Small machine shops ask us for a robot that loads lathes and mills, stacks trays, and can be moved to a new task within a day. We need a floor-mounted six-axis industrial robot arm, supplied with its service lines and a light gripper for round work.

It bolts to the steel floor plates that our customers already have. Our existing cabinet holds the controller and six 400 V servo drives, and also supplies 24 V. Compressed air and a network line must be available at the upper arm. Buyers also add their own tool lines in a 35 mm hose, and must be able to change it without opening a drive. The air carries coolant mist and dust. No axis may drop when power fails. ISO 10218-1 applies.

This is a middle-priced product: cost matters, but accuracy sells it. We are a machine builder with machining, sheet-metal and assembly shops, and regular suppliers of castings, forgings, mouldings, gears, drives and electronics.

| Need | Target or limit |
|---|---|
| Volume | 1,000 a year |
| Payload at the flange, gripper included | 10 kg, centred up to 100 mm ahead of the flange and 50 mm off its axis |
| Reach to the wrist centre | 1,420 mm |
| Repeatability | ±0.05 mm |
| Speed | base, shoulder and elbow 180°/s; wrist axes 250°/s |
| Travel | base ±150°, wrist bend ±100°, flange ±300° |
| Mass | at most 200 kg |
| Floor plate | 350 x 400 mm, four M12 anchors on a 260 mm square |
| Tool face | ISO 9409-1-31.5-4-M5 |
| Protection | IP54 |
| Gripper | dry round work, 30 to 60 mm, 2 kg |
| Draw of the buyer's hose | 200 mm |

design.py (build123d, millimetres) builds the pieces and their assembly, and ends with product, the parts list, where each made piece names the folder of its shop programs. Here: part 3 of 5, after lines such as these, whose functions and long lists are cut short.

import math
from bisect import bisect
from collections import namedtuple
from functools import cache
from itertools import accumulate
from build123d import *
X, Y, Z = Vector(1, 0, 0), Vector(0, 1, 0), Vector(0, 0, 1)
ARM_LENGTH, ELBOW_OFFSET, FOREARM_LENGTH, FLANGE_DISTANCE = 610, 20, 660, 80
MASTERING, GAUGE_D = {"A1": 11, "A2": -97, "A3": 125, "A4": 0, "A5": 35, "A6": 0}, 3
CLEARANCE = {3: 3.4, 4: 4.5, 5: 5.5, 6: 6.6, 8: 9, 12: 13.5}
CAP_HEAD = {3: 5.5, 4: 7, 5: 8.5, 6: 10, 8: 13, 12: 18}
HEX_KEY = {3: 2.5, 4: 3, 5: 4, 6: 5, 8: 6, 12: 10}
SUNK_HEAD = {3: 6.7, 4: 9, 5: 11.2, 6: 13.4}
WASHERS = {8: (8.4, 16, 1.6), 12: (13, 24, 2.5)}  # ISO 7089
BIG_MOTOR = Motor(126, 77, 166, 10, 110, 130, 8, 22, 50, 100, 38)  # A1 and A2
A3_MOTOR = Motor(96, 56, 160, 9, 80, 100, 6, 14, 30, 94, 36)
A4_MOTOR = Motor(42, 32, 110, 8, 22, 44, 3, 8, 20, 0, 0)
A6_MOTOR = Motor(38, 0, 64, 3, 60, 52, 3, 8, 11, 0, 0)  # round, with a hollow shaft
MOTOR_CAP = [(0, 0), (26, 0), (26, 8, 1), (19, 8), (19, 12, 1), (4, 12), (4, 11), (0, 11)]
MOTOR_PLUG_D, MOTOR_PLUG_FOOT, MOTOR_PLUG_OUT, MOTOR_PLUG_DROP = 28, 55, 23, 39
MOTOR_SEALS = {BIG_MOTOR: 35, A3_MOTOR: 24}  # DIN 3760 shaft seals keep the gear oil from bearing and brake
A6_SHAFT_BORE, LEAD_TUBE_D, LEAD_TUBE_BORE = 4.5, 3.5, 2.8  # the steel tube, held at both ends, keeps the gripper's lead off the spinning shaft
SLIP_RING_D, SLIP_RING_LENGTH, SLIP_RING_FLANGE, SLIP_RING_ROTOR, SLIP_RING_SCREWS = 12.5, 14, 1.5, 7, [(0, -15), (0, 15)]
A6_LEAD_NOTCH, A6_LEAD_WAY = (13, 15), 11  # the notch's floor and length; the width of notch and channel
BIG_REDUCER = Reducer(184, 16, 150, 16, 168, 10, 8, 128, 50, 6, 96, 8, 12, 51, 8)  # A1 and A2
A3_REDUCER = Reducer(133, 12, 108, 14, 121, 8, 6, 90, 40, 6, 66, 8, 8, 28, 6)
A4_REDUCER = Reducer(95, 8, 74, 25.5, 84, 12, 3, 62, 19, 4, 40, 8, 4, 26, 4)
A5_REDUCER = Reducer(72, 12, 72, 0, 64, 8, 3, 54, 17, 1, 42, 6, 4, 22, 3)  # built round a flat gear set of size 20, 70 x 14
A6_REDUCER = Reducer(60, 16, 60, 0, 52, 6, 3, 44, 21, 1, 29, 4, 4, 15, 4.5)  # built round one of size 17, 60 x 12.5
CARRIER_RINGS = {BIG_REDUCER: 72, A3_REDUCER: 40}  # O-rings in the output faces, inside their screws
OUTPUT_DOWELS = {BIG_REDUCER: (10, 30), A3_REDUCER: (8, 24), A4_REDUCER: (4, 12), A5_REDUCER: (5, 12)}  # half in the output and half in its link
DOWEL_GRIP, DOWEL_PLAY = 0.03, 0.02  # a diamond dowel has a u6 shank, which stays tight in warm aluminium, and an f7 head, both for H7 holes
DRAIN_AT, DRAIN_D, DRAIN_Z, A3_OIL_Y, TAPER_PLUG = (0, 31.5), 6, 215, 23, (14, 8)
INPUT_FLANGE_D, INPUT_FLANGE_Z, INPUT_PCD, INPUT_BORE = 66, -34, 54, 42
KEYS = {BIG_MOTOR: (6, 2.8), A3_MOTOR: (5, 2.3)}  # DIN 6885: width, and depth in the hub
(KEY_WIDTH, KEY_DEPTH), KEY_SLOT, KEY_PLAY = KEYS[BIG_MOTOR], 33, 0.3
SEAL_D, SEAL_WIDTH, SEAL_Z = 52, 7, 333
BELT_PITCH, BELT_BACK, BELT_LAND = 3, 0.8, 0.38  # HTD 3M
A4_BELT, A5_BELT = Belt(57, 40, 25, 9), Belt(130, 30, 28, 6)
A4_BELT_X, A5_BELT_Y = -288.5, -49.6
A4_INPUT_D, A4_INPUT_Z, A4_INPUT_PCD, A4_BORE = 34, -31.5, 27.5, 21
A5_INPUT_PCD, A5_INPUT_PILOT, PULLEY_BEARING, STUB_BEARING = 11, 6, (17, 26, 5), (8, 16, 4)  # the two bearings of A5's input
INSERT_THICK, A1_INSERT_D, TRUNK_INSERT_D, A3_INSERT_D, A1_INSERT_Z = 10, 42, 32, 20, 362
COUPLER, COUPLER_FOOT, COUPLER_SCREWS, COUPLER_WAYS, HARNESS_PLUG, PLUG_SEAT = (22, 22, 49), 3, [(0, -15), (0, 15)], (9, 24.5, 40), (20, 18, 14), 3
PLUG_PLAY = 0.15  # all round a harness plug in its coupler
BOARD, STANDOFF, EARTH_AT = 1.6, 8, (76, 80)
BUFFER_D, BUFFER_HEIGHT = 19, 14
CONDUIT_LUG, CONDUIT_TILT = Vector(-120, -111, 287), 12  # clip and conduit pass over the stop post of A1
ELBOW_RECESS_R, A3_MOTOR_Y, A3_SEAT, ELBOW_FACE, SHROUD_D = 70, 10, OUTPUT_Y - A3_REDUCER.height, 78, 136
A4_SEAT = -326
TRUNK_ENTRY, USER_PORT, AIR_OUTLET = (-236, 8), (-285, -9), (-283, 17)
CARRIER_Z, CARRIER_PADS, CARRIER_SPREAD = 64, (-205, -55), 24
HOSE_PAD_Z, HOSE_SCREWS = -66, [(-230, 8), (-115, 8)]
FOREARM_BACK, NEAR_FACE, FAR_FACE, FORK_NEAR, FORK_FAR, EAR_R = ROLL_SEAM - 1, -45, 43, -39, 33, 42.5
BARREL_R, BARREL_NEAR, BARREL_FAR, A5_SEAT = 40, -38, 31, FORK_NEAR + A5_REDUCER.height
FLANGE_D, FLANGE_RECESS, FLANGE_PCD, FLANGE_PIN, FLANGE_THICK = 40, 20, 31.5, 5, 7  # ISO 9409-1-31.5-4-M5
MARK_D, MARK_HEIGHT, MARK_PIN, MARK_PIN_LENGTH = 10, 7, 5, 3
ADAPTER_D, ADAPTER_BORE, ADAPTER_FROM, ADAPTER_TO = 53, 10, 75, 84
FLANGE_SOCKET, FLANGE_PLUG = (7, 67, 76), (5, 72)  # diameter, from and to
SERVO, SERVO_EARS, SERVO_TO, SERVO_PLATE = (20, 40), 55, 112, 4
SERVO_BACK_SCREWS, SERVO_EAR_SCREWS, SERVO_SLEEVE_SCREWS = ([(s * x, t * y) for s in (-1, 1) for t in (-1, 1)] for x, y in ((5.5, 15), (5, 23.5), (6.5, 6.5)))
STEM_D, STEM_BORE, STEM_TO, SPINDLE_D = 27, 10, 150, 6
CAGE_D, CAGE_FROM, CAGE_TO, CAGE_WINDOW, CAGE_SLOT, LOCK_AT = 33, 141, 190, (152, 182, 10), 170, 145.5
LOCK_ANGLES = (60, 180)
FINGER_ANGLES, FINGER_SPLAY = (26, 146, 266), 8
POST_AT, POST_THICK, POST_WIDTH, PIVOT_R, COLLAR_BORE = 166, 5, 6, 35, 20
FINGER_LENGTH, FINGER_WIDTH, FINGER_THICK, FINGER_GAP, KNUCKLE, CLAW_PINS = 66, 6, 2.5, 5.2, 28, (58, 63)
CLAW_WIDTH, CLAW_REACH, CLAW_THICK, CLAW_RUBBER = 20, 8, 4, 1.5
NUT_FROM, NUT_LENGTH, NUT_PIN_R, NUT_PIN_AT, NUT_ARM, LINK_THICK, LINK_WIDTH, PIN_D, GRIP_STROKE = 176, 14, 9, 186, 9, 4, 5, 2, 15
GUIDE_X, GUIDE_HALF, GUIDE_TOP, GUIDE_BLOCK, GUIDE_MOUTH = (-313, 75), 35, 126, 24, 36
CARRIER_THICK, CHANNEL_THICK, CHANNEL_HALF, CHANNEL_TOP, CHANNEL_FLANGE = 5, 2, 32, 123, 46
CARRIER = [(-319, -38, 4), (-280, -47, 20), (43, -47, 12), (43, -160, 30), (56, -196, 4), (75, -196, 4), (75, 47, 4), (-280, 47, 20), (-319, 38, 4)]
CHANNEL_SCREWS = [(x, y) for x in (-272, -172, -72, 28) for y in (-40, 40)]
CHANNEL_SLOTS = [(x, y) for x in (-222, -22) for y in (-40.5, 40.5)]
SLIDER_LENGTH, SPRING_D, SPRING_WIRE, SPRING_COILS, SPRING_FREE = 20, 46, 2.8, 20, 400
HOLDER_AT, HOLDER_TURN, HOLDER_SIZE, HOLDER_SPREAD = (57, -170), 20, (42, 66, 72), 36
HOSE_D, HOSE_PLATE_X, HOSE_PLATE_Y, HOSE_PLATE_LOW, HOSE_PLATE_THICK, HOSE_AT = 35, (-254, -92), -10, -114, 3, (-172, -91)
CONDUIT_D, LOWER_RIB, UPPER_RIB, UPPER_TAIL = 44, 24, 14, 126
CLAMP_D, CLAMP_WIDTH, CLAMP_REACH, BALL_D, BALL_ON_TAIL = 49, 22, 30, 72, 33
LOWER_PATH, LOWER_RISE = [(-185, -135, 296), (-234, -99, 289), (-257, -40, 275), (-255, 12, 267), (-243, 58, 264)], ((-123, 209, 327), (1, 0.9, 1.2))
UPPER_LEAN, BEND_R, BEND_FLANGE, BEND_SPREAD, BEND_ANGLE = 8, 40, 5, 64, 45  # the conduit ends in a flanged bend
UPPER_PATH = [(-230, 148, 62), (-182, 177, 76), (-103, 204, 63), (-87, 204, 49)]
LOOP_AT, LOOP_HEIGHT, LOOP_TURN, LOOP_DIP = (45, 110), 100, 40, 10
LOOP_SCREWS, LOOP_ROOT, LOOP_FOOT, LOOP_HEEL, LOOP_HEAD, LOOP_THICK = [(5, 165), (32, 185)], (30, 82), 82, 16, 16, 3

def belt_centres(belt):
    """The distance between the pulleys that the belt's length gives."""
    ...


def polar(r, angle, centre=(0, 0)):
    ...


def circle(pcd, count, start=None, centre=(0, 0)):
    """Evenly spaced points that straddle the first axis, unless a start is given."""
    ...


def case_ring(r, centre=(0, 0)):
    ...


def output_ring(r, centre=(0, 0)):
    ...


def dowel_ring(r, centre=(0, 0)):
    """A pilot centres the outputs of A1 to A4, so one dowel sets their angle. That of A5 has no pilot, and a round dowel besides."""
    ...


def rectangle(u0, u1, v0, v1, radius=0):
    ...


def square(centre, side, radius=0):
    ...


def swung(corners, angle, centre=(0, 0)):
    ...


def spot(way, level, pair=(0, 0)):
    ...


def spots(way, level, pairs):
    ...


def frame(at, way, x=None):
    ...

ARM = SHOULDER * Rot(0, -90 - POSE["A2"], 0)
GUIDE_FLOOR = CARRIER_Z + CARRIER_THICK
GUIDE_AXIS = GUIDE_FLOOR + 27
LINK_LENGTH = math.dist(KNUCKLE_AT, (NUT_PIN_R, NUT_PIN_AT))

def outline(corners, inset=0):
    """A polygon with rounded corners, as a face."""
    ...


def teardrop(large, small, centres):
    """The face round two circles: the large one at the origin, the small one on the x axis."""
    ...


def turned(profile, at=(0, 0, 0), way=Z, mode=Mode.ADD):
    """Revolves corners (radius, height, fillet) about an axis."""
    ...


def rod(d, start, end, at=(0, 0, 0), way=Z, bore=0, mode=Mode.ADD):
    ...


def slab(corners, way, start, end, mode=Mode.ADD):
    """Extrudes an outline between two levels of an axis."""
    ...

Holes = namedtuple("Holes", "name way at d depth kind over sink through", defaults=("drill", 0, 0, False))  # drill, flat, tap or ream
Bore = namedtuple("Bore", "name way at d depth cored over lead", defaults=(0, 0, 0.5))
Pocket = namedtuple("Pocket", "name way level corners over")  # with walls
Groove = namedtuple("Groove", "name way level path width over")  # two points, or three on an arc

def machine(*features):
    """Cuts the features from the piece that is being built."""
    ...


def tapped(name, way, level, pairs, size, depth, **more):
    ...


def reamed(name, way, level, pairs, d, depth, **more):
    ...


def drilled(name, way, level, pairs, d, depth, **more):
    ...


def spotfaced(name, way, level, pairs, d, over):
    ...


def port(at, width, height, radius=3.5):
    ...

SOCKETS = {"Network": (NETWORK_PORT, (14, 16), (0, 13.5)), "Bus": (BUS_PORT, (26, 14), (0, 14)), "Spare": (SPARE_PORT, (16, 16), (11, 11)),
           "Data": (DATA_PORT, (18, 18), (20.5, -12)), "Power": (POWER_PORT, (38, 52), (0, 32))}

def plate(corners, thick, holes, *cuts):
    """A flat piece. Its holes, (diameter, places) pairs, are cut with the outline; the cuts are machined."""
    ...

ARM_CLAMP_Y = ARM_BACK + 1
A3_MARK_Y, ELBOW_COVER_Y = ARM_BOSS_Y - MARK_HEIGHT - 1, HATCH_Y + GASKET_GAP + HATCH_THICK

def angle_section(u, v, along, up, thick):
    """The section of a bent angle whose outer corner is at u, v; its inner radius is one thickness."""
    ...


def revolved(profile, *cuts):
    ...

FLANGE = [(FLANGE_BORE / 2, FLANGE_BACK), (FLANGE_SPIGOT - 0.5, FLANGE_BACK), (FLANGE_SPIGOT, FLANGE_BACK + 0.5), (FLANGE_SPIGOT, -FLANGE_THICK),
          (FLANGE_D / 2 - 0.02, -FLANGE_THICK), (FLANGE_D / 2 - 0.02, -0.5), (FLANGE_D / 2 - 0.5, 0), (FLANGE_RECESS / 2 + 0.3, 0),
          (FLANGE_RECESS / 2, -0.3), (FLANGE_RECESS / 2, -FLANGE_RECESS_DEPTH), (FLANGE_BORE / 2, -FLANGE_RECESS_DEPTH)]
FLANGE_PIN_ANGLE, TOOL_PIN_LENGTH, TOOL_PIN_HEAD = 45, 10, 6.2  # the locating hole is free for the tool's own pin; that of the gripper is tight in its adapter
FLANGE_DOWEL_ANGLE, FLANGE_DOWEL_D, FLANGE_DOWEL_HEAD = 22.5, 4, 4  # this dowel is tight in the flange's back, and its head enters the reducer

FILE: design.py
FLANGE_HOLE, FLANGE_DOWEL = (polar(FLANGE_PCD / 2, a) for a in (FLANGE_PIN_ANGLE, FLANGE_DOWEL_ANGLE))
FLANGE_SCREWS = output_ring(A6_REDUCER)[1:]
FLANGE_CUTS = [
    tapped("tool threads", Z, 0, circle(FLANGE_PCD, 4, 0), 5, FLANGE_THICK, through=True),
    reamed("locating hole", Z, 0, [FLANGE_HOLE], FLANGE_PIN, FLANGE_THICK, through=True),
    reamed("dowel", -Z, -FLANGE_THICK, [FLANGE_DOWEL], FLANGE_DOWEL_D, FLANGE_DOWEL_HEAD),
    Holes("screw seats", Z, spots(Z, 0, FLANGE_SCREWS), 7.4, 4.2, "flat"),
    drilled("screw holes", Z, -4.2, FLANGE_SCREWS, CLEARANCE[4], FLANGE_THICK - 4.2),
    Groove("zero notch of A6", Z, -FLANGE_THICK, [(FLANGE_D / 2 + 0.8, 0), (FLANGE_D / 2 + 4, 0)], GAUGE_D, FLANGE_THICK),
]


def make_tool_flange():  # ISO 9409-1-31.5-4-M5
    return revolved(FLANGE, *FLANGE_CUTS)


MARK_GRIP = MARK_PIN / 2 + 0.02
MARK = [(GAUGE_D / 2, -MARK_PIN_LENGTH), (MARK_GRIP - 0.3, -MARK_PIN_LENGTH), (MARK_GRIP, 0.5 - MARK_PIN_LENGTH), (MARK_GRIP, 0), (MARK_D / 2, 0), (MARK_D / 2, MARK_HEIGHT - 1),
        (MARK_D / 2 - 1, MARK_HEIGHT), (GAUGE_D / 2, MARK_HEIGHT)]


def make_zero_mark():  # a bush that guides the pin of the mastering probe
    return revolved(MARK)


# ======== Gripper
ADAPTER = [(FLANGE_D / 2 + 0.5, ADAPTER_FROM), (ADAPTER_D / 2, ADAPTER_FROM), (ADAPTER_D / 2, ADAPTER_TO - 1), (ADAPTER_D / 2 - 1, ADAPTER_TO), (ADAPTER_BORE / 2, ADAPTER_TO),
           (ADAPTER_BORE / 2, FLANGE_DISTANCE), (FLANGE_D / 2, FLANGE_DISTANCE), (FLANGE_D / 2, ADAPTER_FROM + 0.5)]
ADAPTER_CUTS = [
    drilled("flange screws", Z, ADAPTER_TO, circle(FLANGE_PCD, 2, 0), CLEARANCE[5], ADAPTER_TO - FLANGE_DISTANCE, sink=SUNK_HEAD[5]),
    reamed("locating pin", -Z, FLANGE_DISTANCE, [FLANGE_HOLE], FLANGE_PIN, ADAPTER_TO - FLANGE_DISTANCE, through=True),
    drilled("servo screws", -Z, FLANGE_DISTANCE, SERVO_BACK_SCREWS, CLEARANCE[3], ADAPTER_TO - FLANGE_DISTANCE, sink=SUNK_HEAD[3]),
]


def make_gripper_adapter():
    return revolved(ADAPTER, *ADAPTER_CUTS)


SERVO_PLATE_OUTLINE = [(-9, -SERVO_EARS / 2, 2), (9, -SERVO_EARS / 2, 2), (14.5, 0, 14), (9, SERVO_EARS / 2, 2), (-9, SERVO_EARS / 2, 2), (-14.5, 0, 14)]
SERVO_PLATE_HOLES = [drilled("stem screws", -Z, 0, SERVO_SLEEVE_SCREWS, CLEARANCE[3], SERVO_PLATE, sink=SUNK_HEAD[3])]


def make_servo_plate():
    return plate(SERVO_PLATE_OUTLINE, SERVO_PLATE, [(SPINDLE_D + 1, [(0, 0)]), (CLEARANCE[3], SERVO_EAR_SCREWS)], *SERVO_PLATE_HOLES)


STEM_FROM, STEM_R = SERVO_TO + SERVO_PLATE, STEM_D / 2 - 0.02
STEM = [(STEM_BORE / 2, STEM_FROM), (STEM_R, STEM_FROM), (STEM_R, STEM_TO - 0.5), (STEM_R - 0.5, STEM_TO), (7, STEM_TO), (7, NUT_FROM - GRIP_STROKE), (STEM_BORE / 2, NUT_FROM - GRIP_STROKE)]
STEM_HOLES = tapped("plate screws", -Z, STEM_FROM, SERVO_SLEEVE_SCREWS, 3, 7)
STEM_LOCKS = [Holes("cage screw", way, [way * STEM_D / 2 + Z * LOCK_AT], 3, 9, "tap", through=True) for way in (Vector(*polar(1, FINGER_ANGLES[0] + a)) for a in LOCK_ANGLES)]


def make_gripper_stem():
    return revolved(STEM, STEM_HOLES, *STEM_LOCKS)


POST_FROM, POST_TO, POST_TIP, PIVOT_D = POST_AT - POST_WIDTH / 2, POST_AT + POST_WIDTH / 2, PIVOT_R + POST_WIDTH / 2, PIN_D + 0.05
CAGE = [(STEM_D / 2 + 0.5, CAGE_FROM), (CAGE_D / 2 - 0.5, CAGE_FROM), (CAGE_D / 2, CAGE_FROM + 0.5),
        (CAGE_D / 2, POST_FROM), (POST_TIP - 1, POST_FROM), (POST_TIP, POST_FROM + 1), (POST_TIP, POST_TO - 1), (POST_TIP - 1, POST_TO), (CAGE_D / 2, POST_TO),
        (CAGE_D / 2, CAGE_TO - 0.5), (CAGE_D / 2 - 0.5, CAGE_TO), (STEM_D / 2 + 0.5, CAGE_TO), (STEM_D / 2, CAGE_TO - 0.5),
        (STEM_D / 2, STEM_TO + 1.8), (COLLAR_BORE / 2, STEM_TO + 1.8), (COLLAR_BORE / 2, STEM_TO), (STEM_D / 2, STEM_TO),  # the collar bears the spindle's pull
        (STEM_D / 2, CAGE_FROM + 0.5)]
THIRDS = (0, 120, 240)
RADIALS = [Vector(*polar(1, a)) for a in THIRDS]


def post_gap():
    """What is milled from the disc between two finger posts."""
    hub, root, lean = CAGE_D / 2 + 0.2, 4.2, math.radians(20)
    flank = [((hub - POST_THICK / 2 * math.sin(lean)) / math.cos(lean), POST_THICK / 2, root), (POST_TIP + 6, POST_THICK / 2, root)]
    return [(*polar(POST_TIP + 6, 80), root), *swung([(u, -v, r) for u, v, r in flank[::-1]], 120),
            *((*polar(hub / math.cos(lean / 2), a), hub - 1) for a in (90, 70, 50, 30)), *flank, (*polar(POST_TIP + 6, 40), root)]


CAGE_CUTS = [*(Pocket("gap between the posts", Z, POST_FROM - 0.5, swung(post_gap(), a), POST_WIDTH + 0.5) for a in THIRDS),
             *(Groove("link slot", Z, CAGE_SLOT, [polar(10, a), polar(20, a)], LINK_THICK + 0.7, CAGE_TO - CAGE_SLOT) for a in THIRDS)]
CAGE_OPENING = Pocket("window", -X, -11, rectangle(-CAGE_WINDOW[2] / 2, CAGE_WINDOW[2] / 2, *CAGE_WINDOW[:2], 1.7), 6)  # round corners
CAGE_PIVOTS = [Holes("pivot", Z.cross(way), [way * PIVOT_R + Z.cross(way) * POST_THICK / 2 + Z * POST_AT], PIVOT_D, POST_THICK, "ream", through=True) for way in RADIALS]
CAGE_LOCKS = [Holes("cage screw", way, [way * CAGE_D / 2 + Z * LOCK_AT], CLEARANCE[3], 4, sink=SUNK_HEAD[3], through=True) for way in (Vector(*polar(1, a)) for a in LOCK_ANGLES)]


def make_gripper_cage():
    with BuildPart() as cage:
        turned(CAGE)
        third = revolved(CAGE, CAGE_OPENING)
        for angle in THIRDS:
            add(third, rotation=(0, 0, angle), mode=Mode.INTERSECT)
        machine(*CAGE_CUTS, *CAGE_PIVOTS, *CAGE_LOCKS)
    return cage.part


NUT_R, NUT_BASE = STEM_D / 2 - 0.04, 5
NUT = [(SPINDLE_D / 2, 0), (NUT_R - 0.5, 0), (NUT_R, 0.5), (NUT_R, NUT_LENGTH - 0.5), (NUT_R - 0.5, NUT_LENGTH), (SPINDLE_D / 2, NUT_LENGTH)]
NUT_CORNER = (NUT_ARM / 2 / math.sin(math.radians(60)), 0)
NUT_CUTS = [*(Pocket("gap between the forks", Z, NUT_BASE, swung([(*NUT_CORNER, 3.2), (*polar(18, -60, NUT_CORNER), 3.2), (24, 0, 3.2), (*polar(18, 60, NUT_CORNER), 3.2)], a + 60), NUT_LENGTH - NUT_BASE) for a in THIRDS),
            *(Groove("link slot", Z, NUT_BASE + 1, [polar(7, a), polar(17, a)], LINK_THICK + 0.2, NUT_LENGTH - NUT_BASE - 1) for a in THIRDS)]
NUT_HOLES = [Holes("link pin", Z.cross(way), [way * NUT_PIN_R + Z.cross(way) * NUT_ARM / 2 + Z * (NUT_PIN_AT - NUT_FROM)], PIN_D, NUT_ARM, "ream", through=True) for way in RADIALS]


def make_spindle_nut():
    return revolved(NUT, *NUT_CUTS, *NUT_HOLES)


def strip(length, width):
    return rectangle(-width / 2, length + width / 2, -width / 2, width / 2, width / 2 - 0.1)


FINGER_PINS = [(s, 0) for s in (0, KNUCKLE, *CLAW_PINS)]
FINGER_HOLES = [reamed("pins", Z, FINGER_THICK, FINGER_PINS, PIN_D, FINGER_THICK, through=True)]
LINK_HOLES = [reamed("pivots", Z, LINK_THICK, [(0, 0), (LINK_LENGTH, 0)], PIVOT_D, LINK_THICK, through=True)]


def make_finger_bar():
    return plate(strip(CLAW_PINS[1], FINGER_WIDTH), FINGER_THICK, [], *FINGER_HOLES)


def make_finger_link():
    return plate(strip(LINK_LENGTH, LINK_WIDTH), LINK_THICK, [], *LINK_HOLES)


CLAW_FROM, CLAW_PAD, CLAW_BACK = CLAW_PINS[0] - 3, FINGER_LENGTH + 0.2, FINGER_WIDTH / 2
CLAW_CUTS = [*(Pocket("beside the tongue", -X, CLAW_PAD, rectangle(-CLAW_REACH - 6, CLAW_BACK + 6, s * FINGER_GAP / 2, s * 16, 3.2), CLAW_PAD - CLAW_FROM) for s in (-1, 1)),
             Pocket("under the tongue", -X, CLAW_PAD, rectangle(-CLAW_REACH - 4, -CLAW_BACK, -8, 8, 3.2), CLAW_PAD - CLAW_FROM)]
CLAW_HOLES = reamed("pins", Z, FINGER_GAP / 2, FINGER_PINS[2:], PIN_D, FINGER_GAP, through=True)


def make_claw():
    with BuildPart() as claw:
        slab(rectangle(CLAW_FROM, CLAW_PAD + CLAW_THICK, -CLAW_REACH, CLAW_BACK), Z, -CLAW_WIDTH / 2, CLAW_WIDTH / 2)
        machine(*CLAW_CUTS, CLAW_HOLES)
    return claw.part


CLAW_PAD_OUTLINE = rectangle(-CLAW_THICK / 2, CLAW_THICK / 2, -CLAW_WIDTH / 2, CLAW_WIDTH / 2, 1)

def make_claw_pad():
    return plate(CLAW_PAD_OUTLINE, CLAW_RUBBER, [])


# ======== Guide box and hose plate
CARRIER_FRONT, CARRIER_REAR = ([(x, s * CARRIER_SPREAD) for s in (-1, 1)] for x in CARRIER_PADS)
BLOCK_X = (GUIDE_X[0] + GUIDE_BLOCK / 2, GUIDE_X[1] - GUIDE_BLOCK / 2)
BLOCK_SCREWS = [(x, y) for x in BLOCK_X for y in (-28, 28)]
HOLDER_SCREWS = circle(HOLDER_SPREAD, 2, 90 + HOLDER_TURN, HOLDER_AT)
CARRIER_HOLES = [
    drilled("rear pad screws", Z, CARRIER_THICK, CARRIER_REAR, CLEARANCE[6], CARRIER_THICK, sink=SUNK_HEAD[6]),
    drilled("block and holder screws", -Z, 0, BLOCK_SCREWS + HOLDER_SCREWS, CLEARANCE[5], CARRIER_THICK, sink=SUNK_HEAD[5]),
    tapped("channel screws", Z, CARRIER_THICK, CHANNEL_SCREWS, 4, CARRIER_THICK, through=True),
    tapped("slot screws", Z, CARRIER_THICK, CHANNEL_SLOTS, 5, CARRIER_THICK, through=True),
]


def make_carrier_plate():
    return plate(CARRIER, CARRIER_THICK, [(CLEARANCE[6], CARRIER_FRONT)], *CARRIER_HOLES)


CHANNEL_X, CHANNEL_HEIGHT, CHANNEL_SLOT = (GUIDE_X[0] + GUIDE_BLOCK + 0.3, GUIDE_X[1] - GUIDE_BLOCK - 0.3), CHANNEL_TOP - GUIDE_FLOOR, (28, 6)


def make_guide_channel():
    t = CHANNEL_THICK
    half = [(CHANNEL_HALF, CHANNEL_HEIGHT, 2 * t), (CHANNEL_HALF, t, t), (CHANNEL_FLANGE, t), (CHANNEL_FLANGE, 0), (CHANNEL_HALF - t, 0, 2 * t), (CHANNEL_HALF - t, CHANNEL_HEIGHT - t, t)]
    with BuildPart() as channel:
        slab(half + [(-y, *rest) for y, *rest in half[::-1]], X, *CHANNEL_X)
        with BuildSketch():
            with Locations(*CHANNEL_SCREWS):
                Circle(CLEARANCE[4] / 2)
            with Locations(*CHANNEL_SLOTS):
                SlotOverall(*CHANNEL_SLOT)
        extrude(amount=t, mode=Mode.SUBTRACT)
    return channel.part


BLOCK_HEIGHT, BLOCK_AXIS, MOUTH_ROUND = GUIDE_TOP - GUIDE_FLOOR, GUIDE_AXIS - GUIDE_FLOOR, 8
BLOCK_CUTS = [
    Bore("hose passage", -X, spot(X, -GUIDE_BLOCK / 2, (0, BLOCK_AXIS)), GUIDE_MOUTH, GUIDE_BLOCK, lead=0),
    Bore("spring seat", X, spot(X, GUIDE_BLOCK / 2, (0, BLOCK_AXIS)), SPRING_D + 1, 3),
    tapped("foot screws", -Z, 0, [(0, y) for _, y in BLOCK_SCREWS[:2]], 5, 9),
]


def make_guide_block():
    with BuildPart() as block:
        Box(GUIDE_BLOCK, 2 * GUIDE_HALF, BLOCK_HEIGHT, align=(Align.CENTER, Align.CENTER, Align.MIN))
        machine(*BLOCK_CUTS)
        fillet(block.faces().sort_by(Axis.X)[0].inner_wires()[0].edges(), MOUTH_ROUND)
    return block.part


SLIDER_HALF, SLIDER_HEIGHT = CHANNEL_HALF - CHANNEL_THICK - 2, CHANNEL_HEIGHT - CHANNEL_THICK - 1
SLIDER_CUTS = [Bore("hose seat", -X, spot(X, 0, (0, BLOCK_AXIS)), GUIDE_MOUTH, SLIDER_LENGTH + 0.5)]


def make_guide_slider():
    with BuildPart() as slider:
        Box(SLIDER_LENGTH, 2 * SLIDER_HALF, SLIDER_HEIGHT, align=(Align.MIN, Align.CENTER, Align.MIN))
        machine(*SLIDER_CUTS)
    return slider.part


SLIDER_X, SPRING_X = GUIDE_X[1] - GUIDE_BLOCK - SLIDER_LENGTH, GUIDE_X[0] + GUIDE_BLOCK - 3


def make_return_spring():
    with BuildPart() as spring:
        rod(SPRING_D, 0, SLIDER_X - SPRING_X, bore=SPRING_D - 2 * SPRING_WIRE)
    return spring.part


HOSE_FLANGE, HOSE_HOLE, HOSE_PLATE_CORNER = 28, 20.5, 5


def make_hose_plate():
    with BuildPart() as bracket:
        slab(angle_section(HOSE_PLATE_Y, HOSE_PAD_Z, HOSE_FLANGE, HOSE_PLATE_LOW - HOSE_PAD_Z, HOSE_PLATE_THICK), X, *HOSE_PLATE_X)
        slab(rectangle(*HOSE_PLATE_X, HOSE_PLATE_LOW, 0, HOSE_PLATE_CORNER), Y, -20, 30, Mode.INTERSECT)
        machine(drilled("screw holes", Z, HOSE_PAD_Z, HOSE_SCREWS, CLEARANCE[5], HOSE_PLATE_THICK), drilled("hose fitting", -Y, HOSE_PLATE_Y, [HOSE_AT], HOSE_HOLE, HOSE_PLATE_THICK))
    return bracket.part


LOOP_SEAT, LOOP_BACK = frame(spot(Y, ARM_CLAMP_Y, LOOP_AT), Y, spot(Y, 0, polar(1, 90 + LOOP_TURN))), -CLAMP_REACH - LOOP_THICK
LOOP_HOLES = [tuple(Plane(LOOP_SEAT).to_local_coords(at))[:2] for at in spots(Y, ARM_CLAMP_Y, LOOP_SCREWS)]
LOOP_FACE = [(LOOP_ROOT[0], 0), (LOOP_ROOT[1], 0), (LOOP_ROOT[1], 1.5 * LOOP_HEEL, 20), (LOOP_HEAD, LOOP_HEIGHT + LOOP_HEAD, 20),
             (-LOOP_HEAD, LOOP_HEIGHT + LOOP_HEAD, 12), (-LOOP_HEAD, LOOP_HEIGHT - LOOP_HEAD, 20), (LOOP_ROOT[0], LOOP_HEEL, 10)]


def make_conduit_bracket():
    with BuildPart() as bracket:
        slab(angle_section(LOOP_BACK, 0, LOOP_FOOT, LOOP_HEIGHT + LOOP_HEAD, LOOP_THICK), X, -LOOP_HEAD, LOOP_ROOT[1])
        slab(LOOP_FACE, Y, LOOP_BACK, LOOP_BACK + LOOP_FOOT, Mode.INTERSECT)
        machine(drilled("screw holes", -Z, 0, LOOP_HOLES, CLEARANCE[6], LOOP_THICK), drilled("clamp stud", -Y, LOOP_BACK, [(0, LOOP_HEIGHT)], CLEARANCE[8], LOOP_THICK))
    return bracket.part


# ======== Bought: servo motors. The flange lies on z = 0 and the shaft points up.
def motor_inside(m):
    """Diameter, start and end of what lies in a motor's housing."""
    bore, seat, length = round(0.8 * m.square), m.shaft * 2 + 2, m.length
    spans = {"front": (seat, 0.11, 0.04), "stator": (bore, 0.6, 0.13), "brake": (bore - 6, 0.77, 0.62), "rear": (seat, 0.86, 0.79), "resolver": (seat + 6, 0.96, 0.88)}
    if m.can:
        spans["resolver"] = (seat + 16, 1.15, 1.02)
    return {name: (d, -a * length, -b * length) for name, (d, a, b) in spans.items()}


def pilot_length(m):
    return 6 if m.can else 1.5


def motor_plugs(m):
    """Where the resolver's and the power plug leave the motor's side."""
    return [(m.square / 6, -m.length - 6), (-m.square / 6, 19 - m.length)]


def plug_foot(m):
    return max(m.square / 2, MOTOR_PLUG_FOOT)


def make_motor_housing(m):
    half, inside = m.square / 2, motor_inside(m)
    with BuildPart() as housing:
        if m.flat:
            slab([c for a in (0, 90, 180, 270) for c in swung([(half, -m.flat / 2), (half, m.flat / 2)], a)], Z, -m.length, -m.flange)
            slab(square((0, 0), m.square, 0.19 * m.square if m.can else 9), Z, -m.flange, 0)
            turned([(0, 0), (m.pilot / 2 - 0.02, 0), (m.pilot / 2 - 0.02, pilot_length(m) - 0.5), (m.pilot / 2 - 0.5, pilot_length(m)), (0, pilot_length(m))])
        else:
            rod(m.square, -m.length, 0)
            rod(m.pilot - 0.04, -m.flange, 0)
            machine(drilled("screw holes", Z, 0, circle(m.pcd, 6), CLEARANCE[m.screw], m.flange), drilled("threads", -Z, -m.length, SLIP_RING_SCREWS, 3, 6))
            slab(rectangle(A6_LEAD_NOTCH[0], half, -A6_LEAD_WAY / 2, A6_LEAD_WAY / 2), Z, -m.length, A6_LEAD_NOTCH[1] - m.length, Mode.SUBTRACT)
        if m.can:
            turned([(0, 0), (m.can / 2, 0), (m.can / 2, m.can_length, 1), (0, m.can_length)], (0, 0, -m.length), -Z)
            turned(MOTOR_CAP, (0, 0, -m.length - m.can_length), -Z)
            if m is A3_MOTOR:  # the seam of the resolver's cap
                rod(m.can, 12, 12.8, (0, 0, -m.length), -Z, m.can - 1.2, Mode.SUBTRACT)
            rod(m.pilot + 2, 1.8, 4.6, bore=m.pilot - 3, mode=Mode.SUBTRACT)
            rod(MOTOR_SEALS[m], pilot_length(m) - SEAL_WIDTH, pilot_length(m), mode=Mode.SUBTRACT)
            for y, z in motor_plugs(m):
                r, knee = MOTOR_PLUG_D / 2, plug_foot(m) + MOTOR_PLUG_OUT
                slab(square((y, z), MOTOR_PLUG_D + 1), X, half - 26, plug_foot(m) + 10)
                with BuildLine():
                    Polyline((half, y, z), (knee, y, z), (knee, y, z + MOTOR_PLUG_DROP - 14))
                with BuildSketch(Plane.YZ.offset(half)):
                    with Locations((y, z)):
                        Circle(r)
                sweep(transition=Transition.RIGHT)
                rod(2 * r - 3, z + MOTOR_PLUG_DROP - 14, z + MOTOR_PLUG_DROP, (knee, y, 0))
            wide, corner = CAP_HEAD[m.screw] / 2 + 2, (half + m.flat / 2) / math.sqrt(2)
            for a in (45, 135, 225, 315):  # flutes that lead to the screws
                slab(swung(rectangle(m.pcd / 2 - wide, m.pcd, -wide, wide, wide - 0.5), a), Z, -m.length - m.can_length, -m.flange, Mode.SUBTRACT)
                slab(swung(rectangle(corner - 1.5, m.pcd, -wide - 4.5, wide + 4.5), a), Z, -m.length, -m.flange, Mode.SUBTRACT)
            machine(drilled("screw holes", Z, 0, circle(m.pcd, 4), CLEARANCE[m.screw], m.flange))
        elif m.flat:
            machine(drilled("threads", Z, 0, circle(m.pcd, 4), m.screw, m.flange))
        rod(m.shaft + 1, inside["resolver"][1] - 1, 7, mode=Mode.SUBTRACT)
        for room in inside.values():
            rod(*room, mode=Mode.SUBTRACT)
        if not m.flat:
            rod(A6_SHAFT_BORE + 1.5, -m.length, 0, mode=Mode.SUBTRACT)
    return housing.part


def make_motor_stator(m):  # laminations between the winding heads
    d, start, end = motor_inside(m)["stator"]
    r, bore, head = d / 2, 0.29 * d, 0.13 * (end - start)
    return revolved([(bore + 1, start), (r - 1.5, start), (r - 1.5, start + head), (r, start + head), (r, end - head), (r - 1.5, end - head), (r - 1.5, end),
                     (bore + 1, end), (bore, end - head), (bore, start + head)])


def make_motor_rotor(m):
    d, start, end = motor_inside(m)["stator"]
    head = 0.13 * (end - start)
    with BuildPart() as rotor:
        rod(m.shaft - 0.02, motor_inside(m)["resolver"][1], m.reach)
        rod(0.58 * d - 1, start + head, end - head)
        if m.can:  # feather key DIN 6885, h9 in a JS9 keyway: it bears on both flanks
            width, depth = KEYS[m]
            slab(rectangle(-width / 2, width / 2, m.reach * 0.35, m.reach - 7, width / 2 - 0.1), X, 0, m.shaft / 2 + depth - KEY_PLAY)
        else:
            slab(rectangle(m.shaft / 2 - 0.7, m.shaft, -m.shaft, m.shaft), Z, 1, m.reach, Mode.SUBTRACT)
        if m is BIG_MOTOR:
            rod(6, m.reach - 16, m.reach, mode=Mode.SUBTRACT)
        if not m.flat:
            Hole(A6_SHAFT_BORE / 2)
    return rotor.part


def make_motor_brake(m):  # coil body, armature and friction disc
    d, start, end = motor_inside(m)["brake"]
    with BuildPart() as brake:
        rod(d, start, end, bore=m.shaft + 0.2)
        rod(d, start + 0.65 * (end - start), start + 0.8 * (end - start), bore=0.8 * d, mode=Mode.SUBTRACT)
    return brake.part


def ring(bore, d, start, end):
    return revolved(rectangle(bore / 2, d / 2, start, end))


def make_motor_resolver(m):
    return ring(m.shaft + 0.6, *motor_inside(m)["resolver"])


def make_motor_seal(m):  # flush with the pilot, its lip toward the oil
    return make_shaft_seal(m.shaft, MOTOR_SEALS[m])


def make_motor_bearing(m):
    d, start, end = motor_inside(m)["front"]
    return ring(m.shaft + 0.04, d, 0, end - start)


def motor_bearings(m, *places):
    bearing = make_motor_bearing(m)
    return [place * Pos(0, 0, motor_inside(m)[end][1]) * bearing for place in places for end in ("front", "rear")]


# ======== Bought: reducers, whose teeth aren't drawn
def reducer_inside(r):
    """Where the output begins, where its bearings lie, and where its lip seal does."""
    start, top = r.bearing - r.depth - 0.5, r.height - r.step
    seal = top - r.bearing * 0.75
    return start, [start + 2, seal - r.bearing - 2][r.bearing < 5:], seal


def make_reducer_case(r):
    top = r.height - r.step
    with BuildPart() as case:
        turned([(0, -r.depth), (r.body / 2 - 0.7, -r.depth), (r.body / 2 - 0.02, 0.7 - r.depth), (r.body / 2 - 0.02, top), (0, top)])
        if r.depth:
            rod(r.flange, 0, r.thick)
        else:
            machine(spotfaced("screw seats", Z, r.thick, case_ring(r), CAP_HEAD[r.screw] + 0.5, top))
        machine(drilled("screw holes", Z, r.thick, case_ring(r), CLEARANCE[r.screw], r.thick))
        rod(r.output + 0.6, reducer_inside(r)[0] - 0.3, top, mode=Mode.SUBTRACT)
        Hole(r.shaft / 2 + 0.05)
        if r.bearing > 5:
            rod(r.body + 1, -8.7, -5.3, bore=r.body - 4, mode=Mode.SUBTRACT)
            machine(drilled("oil ways", -Z, -r.depth, circle(r.out_pcd, 4), r.bearing, r.bearing))
        if r is A5_REDUCER:  # the hub that holds the input's inner bearing
            turned([(STUB_BEARING[1] / 2, 0), (r.shaft / 2 + 1, 0), (r.shaft / 2 + 1, 2), (r.shaft / 2 - 0.5, 2), (r.shaft / 2 - 0.5, STUB_BEARING[2]), (STUB_BEARING[1] / 2, STUB_BEARING[2])])
    return case.part


def output_threads(r):
    return FLANGE_SCREWS if r is A6_REDUCER else output_ring(r)


def output_depth(r):
    return min(2 * r.out_screw, 21)


def make_reducer_output(r):
    start, bearings, seal = reducer_inside(r)
    with BuildPart() as output:
        turned([(0, start), (r.output / 2 - 0.02, start), (r.output / 2 - 0.02, r.height - 0.5), (r.output / 2 - 0.5, r.height), (0, r.height)])
        for z in bearings:
            rod(r.output, z - 0.05, z + r.bearing + 0.05, bore=r.output - 1.5 * r.bearing, mode=Mode.SUBTRACT)
        rod(r.output, seal - 0.1, seal + r.bearing / 2 + 0.1, bore=r.output - r.bearing, mode=Mode.SUBTRACT)
        machine(drilled("threads", Z, r.height, output_threads(r), r.out_screw, output_depth(r)))
        if r in OUTPUT_DOWELS:  # the dowels slide here, so that no press bears on the unit's bearings
            d, length = OUTPUT_DOWELS[r]
            machine(drilled("dowel holes", Z, r.height, dowel_ring(r), d, length / 2 + 1))
        if r is BIG_REDUCER:  # the oil's way down through the carrier
            rod(r.out_pcd + r.bearing, start, start + 3, bore=2 * DRAIN_AT[1] - DRAIN_D - 1, mode=Mode.SUBTRACT)
            machine(drilled("oil ways", Z, r.height, circle(2 * DRAIN_AT[1], 2, 90), DRAIN_D, r.height - start))
        if r is A6_REDUCER:
            machine(drilled("dowel hole", Z, r.height, [FLANGE_DOWEL], FLANGE_DOWEL_D, FLANGE_DOWEL_HEAD + 0.5))
        if r in CARRIER_RINGS:
            rod(CARRIER_RINGS[r] + 6.6, r.height - 2, r.height, bore=CARRIER_RINGS[r] - 0.2, mode=Mode.SUBTRACT)
        Hole(r.shaft / 2 + 0.05)
    return output.part


def make_reducer_bearing(r):
    return ring(r.output - 1.5 * r.bearing + 0.1, r.output + 0.6, 0, r.bearing)


def make_reducer_seal(r):
    z, bore, lip = reducer_inside(r)[2], (r.output - 1.16 * r.bearing) / 2, r.bearing / 2
    return revolved([(bore, z), (r.output / 2 + 0.3, z), (r.output / 2 + 0.3, z + lip), (bore + lip / 2, z + lip), (bore, z + lip / 3)])


def reducer_bearings(r, *places):
    bearing = make_reducer_bearing(r)
    return [place * Pos(0, 0, z) * bearing for place in places for z in reducer_inside(r)[1]]


def make_large_reducer_input():
    r = BIG_REDUCER
    with BuildPart() as shaft:
        rod(r.shaft, INPUT_FLANGE_Z, r.height - 4, bore=INPUT_BORE)
        rod(INPUT_FLANGE_D - 0.04, INPUT_FLANGE_Z, -r.depth - 0.3, bore=INPUT_BORE)
        machine(drilled("threads", -Z, INPUT_FLANGE_Z, circle(INPUT_PCD, 6), 5, 8))
    return shaft.part


def make_a3_reducer_input():
    end, (width, depth) = A3_MOTOR_Y + A3_MOTOR.reach - A3_SEAT, KEYS[A3_MOTOR]
    with BuildPart() as shaft:
        rod(A3_REDUCER.shaft, -26, 30)
        rod(A3_REDUCER.shaft + 4, -26, -A3_REDUCER.depth - 0.3)
        rod(A3_MOTOR.shaft, -26, end, mode=Mode.SUBTRACT)
        slab(rectangle(0, A3_MOTOR.shaft / 2 + depth, -width / 2, width / 2), Z, -26, end, Mode.SUBTRACT)
    return shaft.part


def make_a4_wave_generator():
    r = A4_REDUCER
    with BuildPart() as shaft:
        rod(r.shaft, A4_INPUT_Z, r.height + 1, bore=A4_BORE)
        rod(A4_INPUT_D - 0.04, A4_INPUT_Z, -r.depth - 0.3, bore=A4_BORE)
        machine(drilled("threads", -Z, A4_INPUT_Z, circle(A4_INPUT_PCD, 6), 3, 5.5))
    return shaft.part


A5_INPUT_Z = A5_REDUCER.height - 0.5


def make_a5_wave_generator():
    r, stub, shoulder, pilot = A5_REDUCER.shaft / 2, STUB_BEARING[0] / 2 - 0.02, STUB_BEARING[2] + 0.5, A5_INPUT_PILOT / 2
    return revolved([(0, 0.5), (stub, 0.5), (stub, shoulder), (r, shoulder), (r, A5_INPUT_Z), (pilot, A5_INPUT_Z), (pilot, A5_INPUT_Z - 3), (0, A5_INPUT_Z - 3)],
                    drilled("threads", Z, A5_INPUT_Z, circle(A5_INPUT_PCD, 4), 3, 7))


def make_a6_wave_generator():
    r = A6_MOTOR.shaft / 2
    with BuildPart() as hub:
        with BuildSketch(Plane.XY.offset(1.2)):
            Circle(A6_REDUCER.shaft / 2)
            Circle(r, mode=Mode.SUBTRACT)
            with Locations((r, 0)):
                Rectangle(1.36, 2 * r - 2)
        extrude(amount=12)
    return hub.part


# ======== Bought: belts and pulleys, HTD 3M
def pitch_radius(teeth):
    return teeth * BELT_PITCH / (2 * math.pi)


def make_belt(belt):
    """The large pulley turns about the origin and the small one on the x axis."""
    large, small, centres = pitch_radius(belt.large), pitch_radius(belt.small), belt_centres(belt)
    with BuildPart() as loop:
        with BuildSketch():
            add(teardrop(large + BELT_BACK, small + BELT_BACK, centres))
            add(teardrop(large - BELT_LAND, small - BELT_LAND, centres), mode=Mode.SUBTRACT)
        extrude(amount=belt.width / 2, both=True)  # without its teeth
    return loop.part


def pulley_rim(teeth, width, flanged=False):
    r, half = pitch_radius(teeth) - BELT_LAND, width / 2 + 0.3
    with BuildSketch(mode=Mode.PRIVATE) as rim:
        Circle(r)
        with PolarLocations(r - 0.3, teeth):
            Circle(0.95, mode=Mode.SUBTRACT)
    extrude(rim.sketch, half, both=True)
    for s in (-1, 1) if flanged else ():  # the motor's pulley guides the belt, which slides onto the large one from the side
        rod(2 * r + 3.5, s * half, s * (half + 0.7))


def pulley_hub(belt):
    """Where the set screw of a motor's pulley lies, from the belt's middle."""
    return -belt.width / 2 - 3.4


def make_motor_pulley(belt):
    with BuildPart() as pulley:
        pulley_rim(belt.small, belt.width, True)
        rod(16, pulley_hub(belt) - 2.4, 0)
        Hole(A4_MOTOR.shaft / 2)
        rod(3, 0, 9, (0, 0, pulley_hub(belt)), X, mode=Mode.SUBTRACT)
    return pulley.part


A4_PULLEY_SEAT, A5_PULLEY_SEAT = A4_BELT_X - (A4_SEAT - A4_INPUT_Z), A5_BELT_Y - (A5_SEAT - A5_INPUT_Z)


def make_a4_pulley():
    with BuildPart() as pulley:
        pulley_rim(A4_BELT.large, A4_BELT.width)
        rod(38, A4_BELT.width / 2 + 0.3, A4_PULLEY_SEAT + 2)
        rod(A4_INPUT_D, A4_PULLEY_SEAT, A4_PULLEY_SEAT + 2, mode=Mode.SUBTRACT)
        Hole(A4_BORE / 2)
        machine(spotfaced("screw seats", -Z, A4_PULLEY_SEAT - 8, circle(A4_INPUT_PCD, 6), 5.8, 5), drilled("screw holes", Z, A4_PULLEY_SEAT, circle(A4_INPUT_PCD, 6), CLEARANCE[3], 8))
    return pulley.part


def make_a5_pulley():
    with BuildPart() as pulley:
        pulley_rim(A5_BELT.large, A5_BELT.width)
        rod(PULLEY_BEARING[0] + 2.5, A5_BELT_Y - NEAR_FACE, 0)
        rod(PULLEY_BEARING[0], A5_PULLEY_SEAT, 0)
        rod(A5_INPUT_PILOT - 0.01, A5_PULLEY_SEAT - 2.5, 0)
        machine(spotfaced("screw seats", Z, A5_PULLEY_SEAT + 11, circle(A5_INPUT_PCD, 4), 6, 5), drilled("screw holes", -Z, A5_PULLEY_SEAT, circle(A5_INPUT_PCD, 4), CLEARANCE[3], 11))
    return pulley.part


# ======== Bought: standard parts
def hexagon(across_flats):
    return [polar(across_flats / math.sqrt(3), a) for a in range(0, 360, 60)]


@cache
def make_screw(standard, d, length):
    r, cap, sunk = d / 2, CAP_HEAD[d] / 2, SUNK_HEAD.get(d, 0) / 2
    head = {"ISO4762": [(r, 0), (cap, 0), (cap, 0.9 * d), (cap - 0.1 * d, d), (0, d)],
            "ISO10642": [(r, r - sunk), (sunk, 0), (0, 0)],
            "ISO7380": [(r, 0), (0.95 * d, 0), (0.9 * d, 0.22 * d), (0.5 * d, 0.55 * d), (0, 0.55 * d)],
            "ISO4026": [(r, 0), (0, 0)]}[standard]
    top, key = head[-1][1], HEX_KEY[d] if standard == "ISO4762" else r
    with BuildPart() as screw:
        turned([(0, -length), (0.8 * r, -length), (r, 0.2 * r - length), *head])
        slab(hexagon(key), Z, top - 0.45 * d, top, Mode.SUBTRACT)
    return screw.part


def make_tapping_screw():
    return revolved([(0, -13), (0.3, -13), (1.45, -10.7), (1.45, 0), (2.75, 0), (2.75, 1.4), (1.8, 2.4), (0, 2.4)])


@cache
def make_dowel(d, length):
    return revolved([(0, 0), (0.4 * d, 0), (d / 2, 0.1 * d), (d / 2, length - 0.1 * d), (0.4 * d, length), (0, length)])


def make_diamond_dowel(d, length, head=None, thread=0):
    """The head is relieved to two lands, which bear along the pitch circle and leave the hole's distance from the axis free. A thread serves to draw it."""
    head, slide, tight, lead, land = head or length / 2, (d - DOWEL_PLAY) / 2, (d + DOWEL_GRIP) / 2, 0.1 * d, 0.25 * d
    with BuildPart() as dowel:
        turned([(0, 0), (slide - lead, 0), (slide, 2 * lead), (slide, head), (tight, head), (tight, length - lead), (tight - lead, length), (0, length)])
        for s in (-1, 1):
            slab([(s * land / 2, -d / 2), (s * (d / 2 - lead), 0), (s * land / 2, d / 2), (s * d, d / 2), (s * d, -d / 2)], Z, 0, head, Mode.SUBTRACT)
        if thread:
            rod(thread, length - 1.5 * thread, length, mode=Mode.SUBTRACT)
    return dowel.part


def make_pull_dowel(d, length, thread):  # hardened, with a thread in its top to draw it by
    with BuildPart() as dowel:
        add(make_dowel(d, length))
        rod(thread, length - 2 * thread, length, mode=Mode.SUBTRACT)
    return dowel.part


def make_washer(d):
    bore, outside, thick = WASHERS[d]
    return ring(bore, outside, 0, thick)


@cache
def make_o_ring(bore, cord):
    with BuildPart() as seal:
        Torus((bore + cord) / 2, cord / 2)
    return seal.part


def make_shaft_seal(shaft, d):
    r, bore = d / 2, shaft / 2
    return revolved([(r, 0), (r, SEAL_WIDTH), (bore + 1, SEAL_WIDTH), (bore - 0.2, 1.5), (bore + 2, 0.5), (bore + 2.5, SEAL_WIDTH - 2), (r - 2, SEAL_WIDTH - 2), (r - 2, 0)])


def raceway(r, width):
    return [(r, 0.7 * width), (r - 0.7, 0.7 * width - 0.1), (r - 0.7, 0.3 * width + 0.1), (r, 0.3 * width)]


def make_bearing_inner_ring(bore, d, width):
    r = bore / 2 + 0.16 * (d - bore)
    return revolved([(bore / 2, 0), (bore / 2, width), (r, width), *raceway(r, width), (r, 0)])


def make_bearing_outer_ring(bore, d, width):  # with its balls and seals
    r, rim, inner = d / 2, d / 2 - 0.16 * (d - bore), bore / 2 + 0.16 * (d - bore) + 0.05
    return revolved([(inner, 0.3), (rim, 0.3), (rim, 0), (r, 0), (r, width), (rim, width), (rim, width - 0.3), (inner, width - 0.3), *raceway(inner, width)])


def make_taper_plug():  # DIN 906, without its taper
    with BuildPart() as plug:
        rod(TAPER_PLUG[0], -TAPER_PLUG[1], 0)
        slab(hexagon(7), Z, -4, 0, Mode.SUBTRACT)
    return plug.part


def make_oil_plug():  # its socket is capped and painted over
    return revolved([(0, -12), (10, -12), (10, 0), (13, 0), (13, 6, 1.5), (0, 6)])


def make_buffer():
    return revolved([(0, -8), (3, -8), (3, 0), (BUFFER_D / 2, 0), (BUFFER_D / 2, BUFFER_HEIGHT, 1), (0, BUFFER_HEIGHT)])


def make_cable_insert(bore, cables):  # slit rubber that grips and seals each cable
    return revolved([(0, 0), (bore / 2 - 0.5, 0), (bore / 2 + 0.3, 1), (bore / 2 + 0.3, INSERT_THICK - 1), (bore / 2 - 0.5, INSERT_THICK), (0, INSERT_THICK)],
                    *(drilled("cable", Z, INSERT_THICK, [at], d, INSERT_THICK) for d, at in cables.values()))


def make_standoff():
    with BuildPart() as standoff:
        slab(hexagon(5.5), Z, 0, STANDOFF)
        rod(3, -6, 0)
        rod(3, STANDOFF - 5.5, STANDOFF, mode=Mode.SUBTRACT)
    return standoff.part


def make_nut(d, across_flats, height):
    with BuildPart() as nut:
        slab(hexagon(across_flats), Z, 0, height)
        Hole(d / 2)
    return nut.part


# ======== Bought: sockets and plugs. The panel's face is z = 0.
SOCKET_FLANGE = 2


def socket_base(name, width, height):
    _, size, (u, v) = SOCKETS[name]
    slab(rectangle(-width / 2, width / 2, -height / 2, height / 2, 3), Z, 0, SOCKET_FLANGE)
    slab(port((0, 0), size[0] - 0.4, size[1] - 0.4), Z, -12, 0)
    machine(drilled("screw holes", Z, SOCKET_FLANGE, [(u, v), (-u, -v)], CLEARANCE[3], SOCKET_FLANGE))


def make_framed_socket(name, width, height):
    with BuildPart() as socket:
        socket_base(name, width + 3, height + 15)
        slab(rectangle(-width / 2, width / 2, -height / 2, height / 2, 2), Z, 0, 12)
        slab(rectangle(3 - width / 2, width / 2 - 3, 3 - height / 2, height / 2 - 3), Z, 3, 12, Mode.SUBTRACT)
        slab(rectangle(-3, 3, 0, height / 2 - 1.5), Z, 3, 12, Mode.SUBTRACT)  # key
    return socket.part


def make_spare_socket():
    with BuildPart() as socket:
        socket_base("Spare", 29, 29)
        turned([(0, 0), (11, 0), (11, 6), (12, 6), (12, 17, 2), (0, 17)])
    return socket.part


def make_round_socket(barrel):
    with BuildPart() as socket:
        slab(hexagon(21), Z, 0, 4)
        turned([(0, -12), (8, -12), (8, 4), *barrel])
    return socket.part


SERVICE_BARREL, TOOL_BARREL = [(7, 4), (7, 14), (5, 14), (5, 7), (0, 7)], [(8, 14), (0, 14)]
AIR_BARREL = [(12, 4), (12, 9), (10, 9), (10, 12), (11.5, 12), (11.5, 24, 1), (6, 24), (6, 16), (0, 16)]
OUTLET_BARREL, USER_BARREL = [(5.5, 4), (5.5, 6), (3, 6), (3, 4), (0, 4)], [(8, 7), (6, 7), (6, 4), (0, 4)]


def lead(d, points, start, end):
    """The first length of a floor cable."""
    path = Edge.make_spline([Vector(p) for p in points], [Vector(start).normalized(), Vector(end).normalized()], scale=False)
    sweep(Face(Wire.make_circle(d / 2, Plane(points[0], z_dir=start))), path)


def make_tool_plug():
    with BuildPart() as plug:
        turned([(8, 5), (10.5, 5), (10.5, 30), (9.5, 30.5), (10.5, 31), (10, 56), (7, 58), (7, 66, 2), (0, 66), (0, 14), (8, 14)])
        slab(hexagon(16), Z, 57, 63)
        lead(8, [(0, 0, 65), (0, -9, 94), (0, -38, 109)], (0, 0, 1), (0, -1, 0.1))
    return plug.part


def make_data_socket():
    with BuildPart() as socket:
        socket_base("Data", 48, 31)
        slab(square((0, 0), 27, 3), Z, 0, 24)
        slab(square((0, 0), 20, 2), Z, 24, 34)
        slab([(-16, -8), (-13.5, -8), (-13.5, 13.5), (13.5, 13.5), (13.5, -8), (16, -8), (16, 17, 2), (-16, 17, 2)], Z, 20, 32)  # locking lever
        slab([(16, 26), (16, 32), (27, 42), (29, 38)], X, -8, 12)
        rod(7, -18, 18, (0, -2, 16), X)
    return socket.part


def make_data_plug():
    with BuildPart() as plug:
        slab(square((0, 0), 27, 5), Z, 24, 62)
        slab(square((0, 0), 20, 2), Z, 24, 34.5, Mode.SUBTRACT)
        turned([(0, 62), (11, 62), (11, 70), (12.5, 70), (12.5, 84, 5), (0, 84)])
        slab(hexagon(25), Z, 67, 76)
        lead(9, [(0, 0, 83), (0, -9, 120), (0, -38, 139)], (0, 0, 1), (0, -1, 0.1))
    return plug.part


def make_power_socket():
    with BuildPart() as socket:
        socket_base("Power", 58, 78)
        slab(rectangle(-20, 20, -27, 27, 4), Z, 0, 16)
    return socket.part


def make_power_plug():
    knee, down = Vector(0, -6, 56), Vector(0, -3, 1).normalized()
    with BuildPart() as hood:
        slab(rectangle(-27, 27, -37, 37), Z, SOCKET_FLANGE, 66)
        fillet(hood.edges().filter_by(Axis.X).group_by(Axis.Z)[-1].sort_by(Axis.Y)[-1], 44)
        fillet(hood.edges().filter_by(Axis.X).group_by(Axis.Z)[-1].sort_by(Axis.Y)[0], 20)
        fillet([e for e in hood.edges() if abs(e.center().X) > 26 and e.center().Z > 3], 13)
        turned([(0, 30), (14, 30), (14, 39), (11, 39), (11, 41, 1), (0, 41)], (0, 0, 20), Y)  # release button
        turned([(0, -4), (13, -4), (17, 28), (14, 28), (14, 50, 4), (8, 50), (8, 56), (0, 56)], knee, down)
        for start, flats in ((29, 33), (39, 31)):
            extrude(frame(knee + down * start, down) * outline(hexagon(flats)), 6, dir=down)
        lead(14, [knee + down * 54, (0, -90, 112), (0, -83, 176)], down, (0, 0.5, 1))
        slab(rectangle(-20, 20, -27, 27, 4), Z, 0, 16.5, Mode.SUBTRACT)
        machine(Holes("room for the socket's screws", -Z, spots(Z, 0, [(0, -32), (0, 32)]), 6.5, 6, "flat"))
    return hood.part


def plug_section(level, play):
    """A harness plug seen from its end; the cut corner is its key."""
    u, v = HARNESS_PLUG[1] / 2 - play, HARNESS_PLUG[2] / 2 - play
    return [(-u, level - v), (u, level - v), (u, level + v - 2), (u - 2, level + v), (-u, level + v)]


def make_harness_coupler():
    long, wide, high = COUPLER
    with BuildPart() as coupler:
        slab(rectangle(-long / 2, long / 2, -wide / 2, wide / 2, 1), Z, 0, high)
        slab(rectangle(-5, 5, COUPLER_SCREWS[0][1] - 3, COUPLER_SCREWS[1][1] + 3, 2), Z, 0, COUPLER_FOOT)
        machine(drilled("screw holes", Z, COUPLER_FOOT, COUPLER_SCREWS, CLEARANCE[3], COUPLER_FOOT))
        for level in COUPLER_WAYS:
            slab(plug_section(level, 0), X, PLUG_SEAT, long / 2, Mode.SUBTRACT)
    return coupler.part


def make_harness_plug():
    with BuildPart() as plug:
        slab(plug_section(0, PLUG_PLAY), X, 0, HARNESS_PLUG[0])
    return plug.part


def make_slip_ring_case():
    with BuildPart() as case:
        rod(SLIP_RING_D, 0, SLIP_RING_LENGTH)
        slab(rectangle(-4, 4, SLIP_RING_SCREWS[0][1] - 3, SLIP_RING_SCREWS[1][1] + 3, 3), Z, 0, SLIP_RING_FLANGE)
        rod(SLIP_RING_ROTOR + 0.06, 0, SLIP_RING_LENGTH - 2, mode=Mode.SUBTRACT)
        machine(drilled("screw holes", Z, SLIP_RING_FLANGE, SLIP_RING_SCREWS, CLEARANCE[3], SLIP_RING_FLANGE))
    return case.part


LEAD_TUBE_SEAT = 3


def make_slip_ring_rotor():
    r, bore = SLIP_RING_ROTOR / 2, LEAD_TUBE_D / 2 + 0.02
    return revolved([(bore, 0.2), (r, 0.2), (r, SLIP_RING_LENGTH - 2.2), (0, SLIP_RING_LENGTH - 2.2), (0, LEAD_TUBE_SEAT), (bore, LEAD_TUBE_SEAT)])


def make_flange_socket():
    with BuildPart() as socket:
        rod(*FLANGE_SOCKET)
        rod(LEAD_TUBE_D + 0.04, FLANGE_SOCKET[1], FLANGE_SOCKET[1] + LEAD_TUBE_SEAT, mode=Mode.SUBTRACT)
        rod(FLANGE_PLUG[0] + 0.1, FLANGE_PLUG[1], FLANGE_SOCKET[2], mode=Mode.SUBTRACT)
    return socket.part


# ======== Bought: gripper servo
SPINDLE_TO = NUT_FROM + NUT_LENGTH


def make_servo_case():
    with BuildPart() as case:
        slab(rectangle(-SERVO[0] / 2, SERVO[0] / 2, -SERVO[1] / 2, SERVO[1] / 2, 1), Z, ADAPTER_TO, SERVO_TO)
        slab(rectangle(-9, 9, -SERVO_EARS / 2, SERVO_EARS / 2, 2), Z, SERVO_TO - 4, SERVO_TO)
        rod(ADAPTER_BORE - 0.04, ADAPTER_TO - 3, ADAPTER_TO)  # pilot
        rod(*FLANGE_PLUG, ADAPTER_TO)  # its plug mates as the gripper goes on, keyed by the adapter's dowel
        machine(drilled("threads", -Z, ADAPTER_TO, SERVO_BACK_SCREWS, 3, 7), drilled("threads", Z, SERVO_TO, SERVO_EAR_SCREWS, 3, 4))
        rod(SPINDLE_D + 0.1, SERVO_TO - 14.1, SERVO_TO, mode=Mode.SUBTRACT)
        rod(12.1, SERVO_TO - 8.05, SERVO_TO - 3.95, mode=Mode.SUBTRACT)
    return case.part

def make_servo_spindle():
    with BuildPart() as spindle:
        rod(SPINDLE_D, SERVO_TO - 14, SPINDLE_TO)
        rod(12, SERVO_TO - 8, SERVO_TO - 4)
        rod(3, SPINDLE_TO - 8, SPINDLE_TO, mode=Mode.SUBTRACT)
    return spindle.part


# ======== Bought: conduits, their clamps and the swivel holder
LOWER_CLAMP = frame(CONDUIT_LUG, -Y, spot(Y, 0, polar(1, 180 - CONDUIT_TILT)))
LOOP_CLAMP = ARM * LOOP_SEAT * frame((0, -CLAMP_REACH, LOOP_HEIGHT), Y, spot(Y, 0, polar(1, -LOOP_DIP)))
BEND = frame(spot(Y, ELBOW_COVER_Y, TRUNK_ENTRY), Y, spot(Y, 0, polar(1, 90 + UPPER_LEAN)))
BEND_MOUTH = Pos(BEND_R, 0, BEND_FLANGE) * Rot(0, BEND_ANGLE, 0) * Pos(-BEND_R, 0, 0)
HOLDER = Pos(*HOLDER_AT, GUIDE_FLOOR) * Rot(0, 0, HOLDER_TURN)


def conduit_path(mouth, points):
    """From just beyond the clamp that holds its mouth through the points."""
    points = [(mouth * Pos(0, 0, CLAMP_WIDTH + 2)).position, *map(Vector, points)]
    return Edge.make_spline(points, [mouth.z_axis.direction, (points[-1] - points[-2]).normalized()], scale=False)


LOWER_RUN, UPPER_RUN = conduit_path(LOWER_CLAMP * frame((-CLAMP_WIDTH / 2, 0, CLAMP_REACH), X), LOWER_PATH), conduit_path(BEND * BEND_MOUTH, UPPER_PATH)


def make_conduit(path, rib, tail=0):
    """Corrugated tube: straight in its clamp, then along the path, then straight for the tail."""
    count, side, rings, bores = round(path.length / rib), Y, [], []
    stations = [(path @ 0 - (path % 0) * (CLAMP_WIDTH + 2), path % 0), *((path @ (k / count), path % (k / count)) for k in range(count + 1))]
    stations += [(path @ 1 + (path % 1) * rib * k, path % 1) for k in range(1, round(tail / rib) + 1)]
    for k, (at, way) in enumerate(stations):
        side = (side - way * side.dot(way)).normalized()
        for shift, dip in ((-0.4, 0), (0, 0.7), (0.4, 0)) if 0 < k < len(stations) - 1 else ((0, 0),):
            rings.append(Face(Wire.make_circle(CONDUIT_D / 2 - dip, Plane(at + way * shift, side, way))))
        bores.append(Face(Wire.make_circle(CONDUIT_D / 2 - 2.7, Plane(at, side, way))))
    with BuildPart() as conduit:
        loft(rings, ruled=True)
        loft(bores, ruled=True, mode=Mode.SUBTRACT)
    return conduit.part


def make_conduit_clamp():
    with BuildPart() as clamp:
        rod(8, -9, 0)
        rod(18, 0, 12)
        rod(CLAMP_D, -CLAMP_WIDTH / 2, CLAMP_WIDTH / 2, (0, 0, CLAMP_REACH), X)
        rod(10, -CLAMP_WIDTH / 2, CLAMP_WIDTH / 2, (0, -CLAMP_D / 2 - 2, CLAMP_REACH), X)  # hinge
        rod(CONDUIT_D, -CLAMP_WIDTH, CLAMP_WIDTH, (0, 0, CLAMP_REACH), X, mode=Mode.SUBTRACT)
    return clamp.part


BEND_BORE, BEND_RING = 36, (40, 2.5)


def make_conduit_bend():
    with BuildPart() as bend:
        with BuildSketch():
            SlotCenterToCenter(BEND_SPREAD, 14, rotation=90)
            Circle(CLAMP_D / 2 + 3)
        extrude(amount=BEND_FLANGE)
        machine(drilled("holes", Z, BEND_FLANGE, circle(BEND_SPREAD, 2, 90), CLEARANCE[5], BEND_FLANGE), drilled("bore", Z, BEND_FLANGE, [(0, 0)], BEND_BORE, BEND_FLANGE))
        rod(BEND_RING[0] + 6.6, 0, 2, bore=BEND_RING[0] - 0.2, mode=Mode.SUBTRACT)
        with BuildSketch(Plane.XY.offset(BEND_FLANGE)):
            Circle(CLAMP_D / 2 - 2)
            Circle(BEND_BORE / 2, mode=Mode.SUBTRACT)
        revolve(axis=Axis((BEND_R, 0, BEND_FLANGE), Y), revolution_arc=BEND_ANGLE)
        at, way = BEND_MOUTH.position, BEND_MOUTH.z_axis.direction
        rod(CLAMP_D + 3, 0, CLAMP_WIDTH, at, way, CONDUIT_D)
        rod(14, 0, CLAMP_WIDTH, at - Y * (CLAMP_D / 2 + 5), way)  # hinge of its clip
    return bend.part


def make_ball_protector():
    with BuildPart() as ball:
        Sphere(BALL_D / 2)
        Hole(CONDUIT_D / 2)
    return ball.part
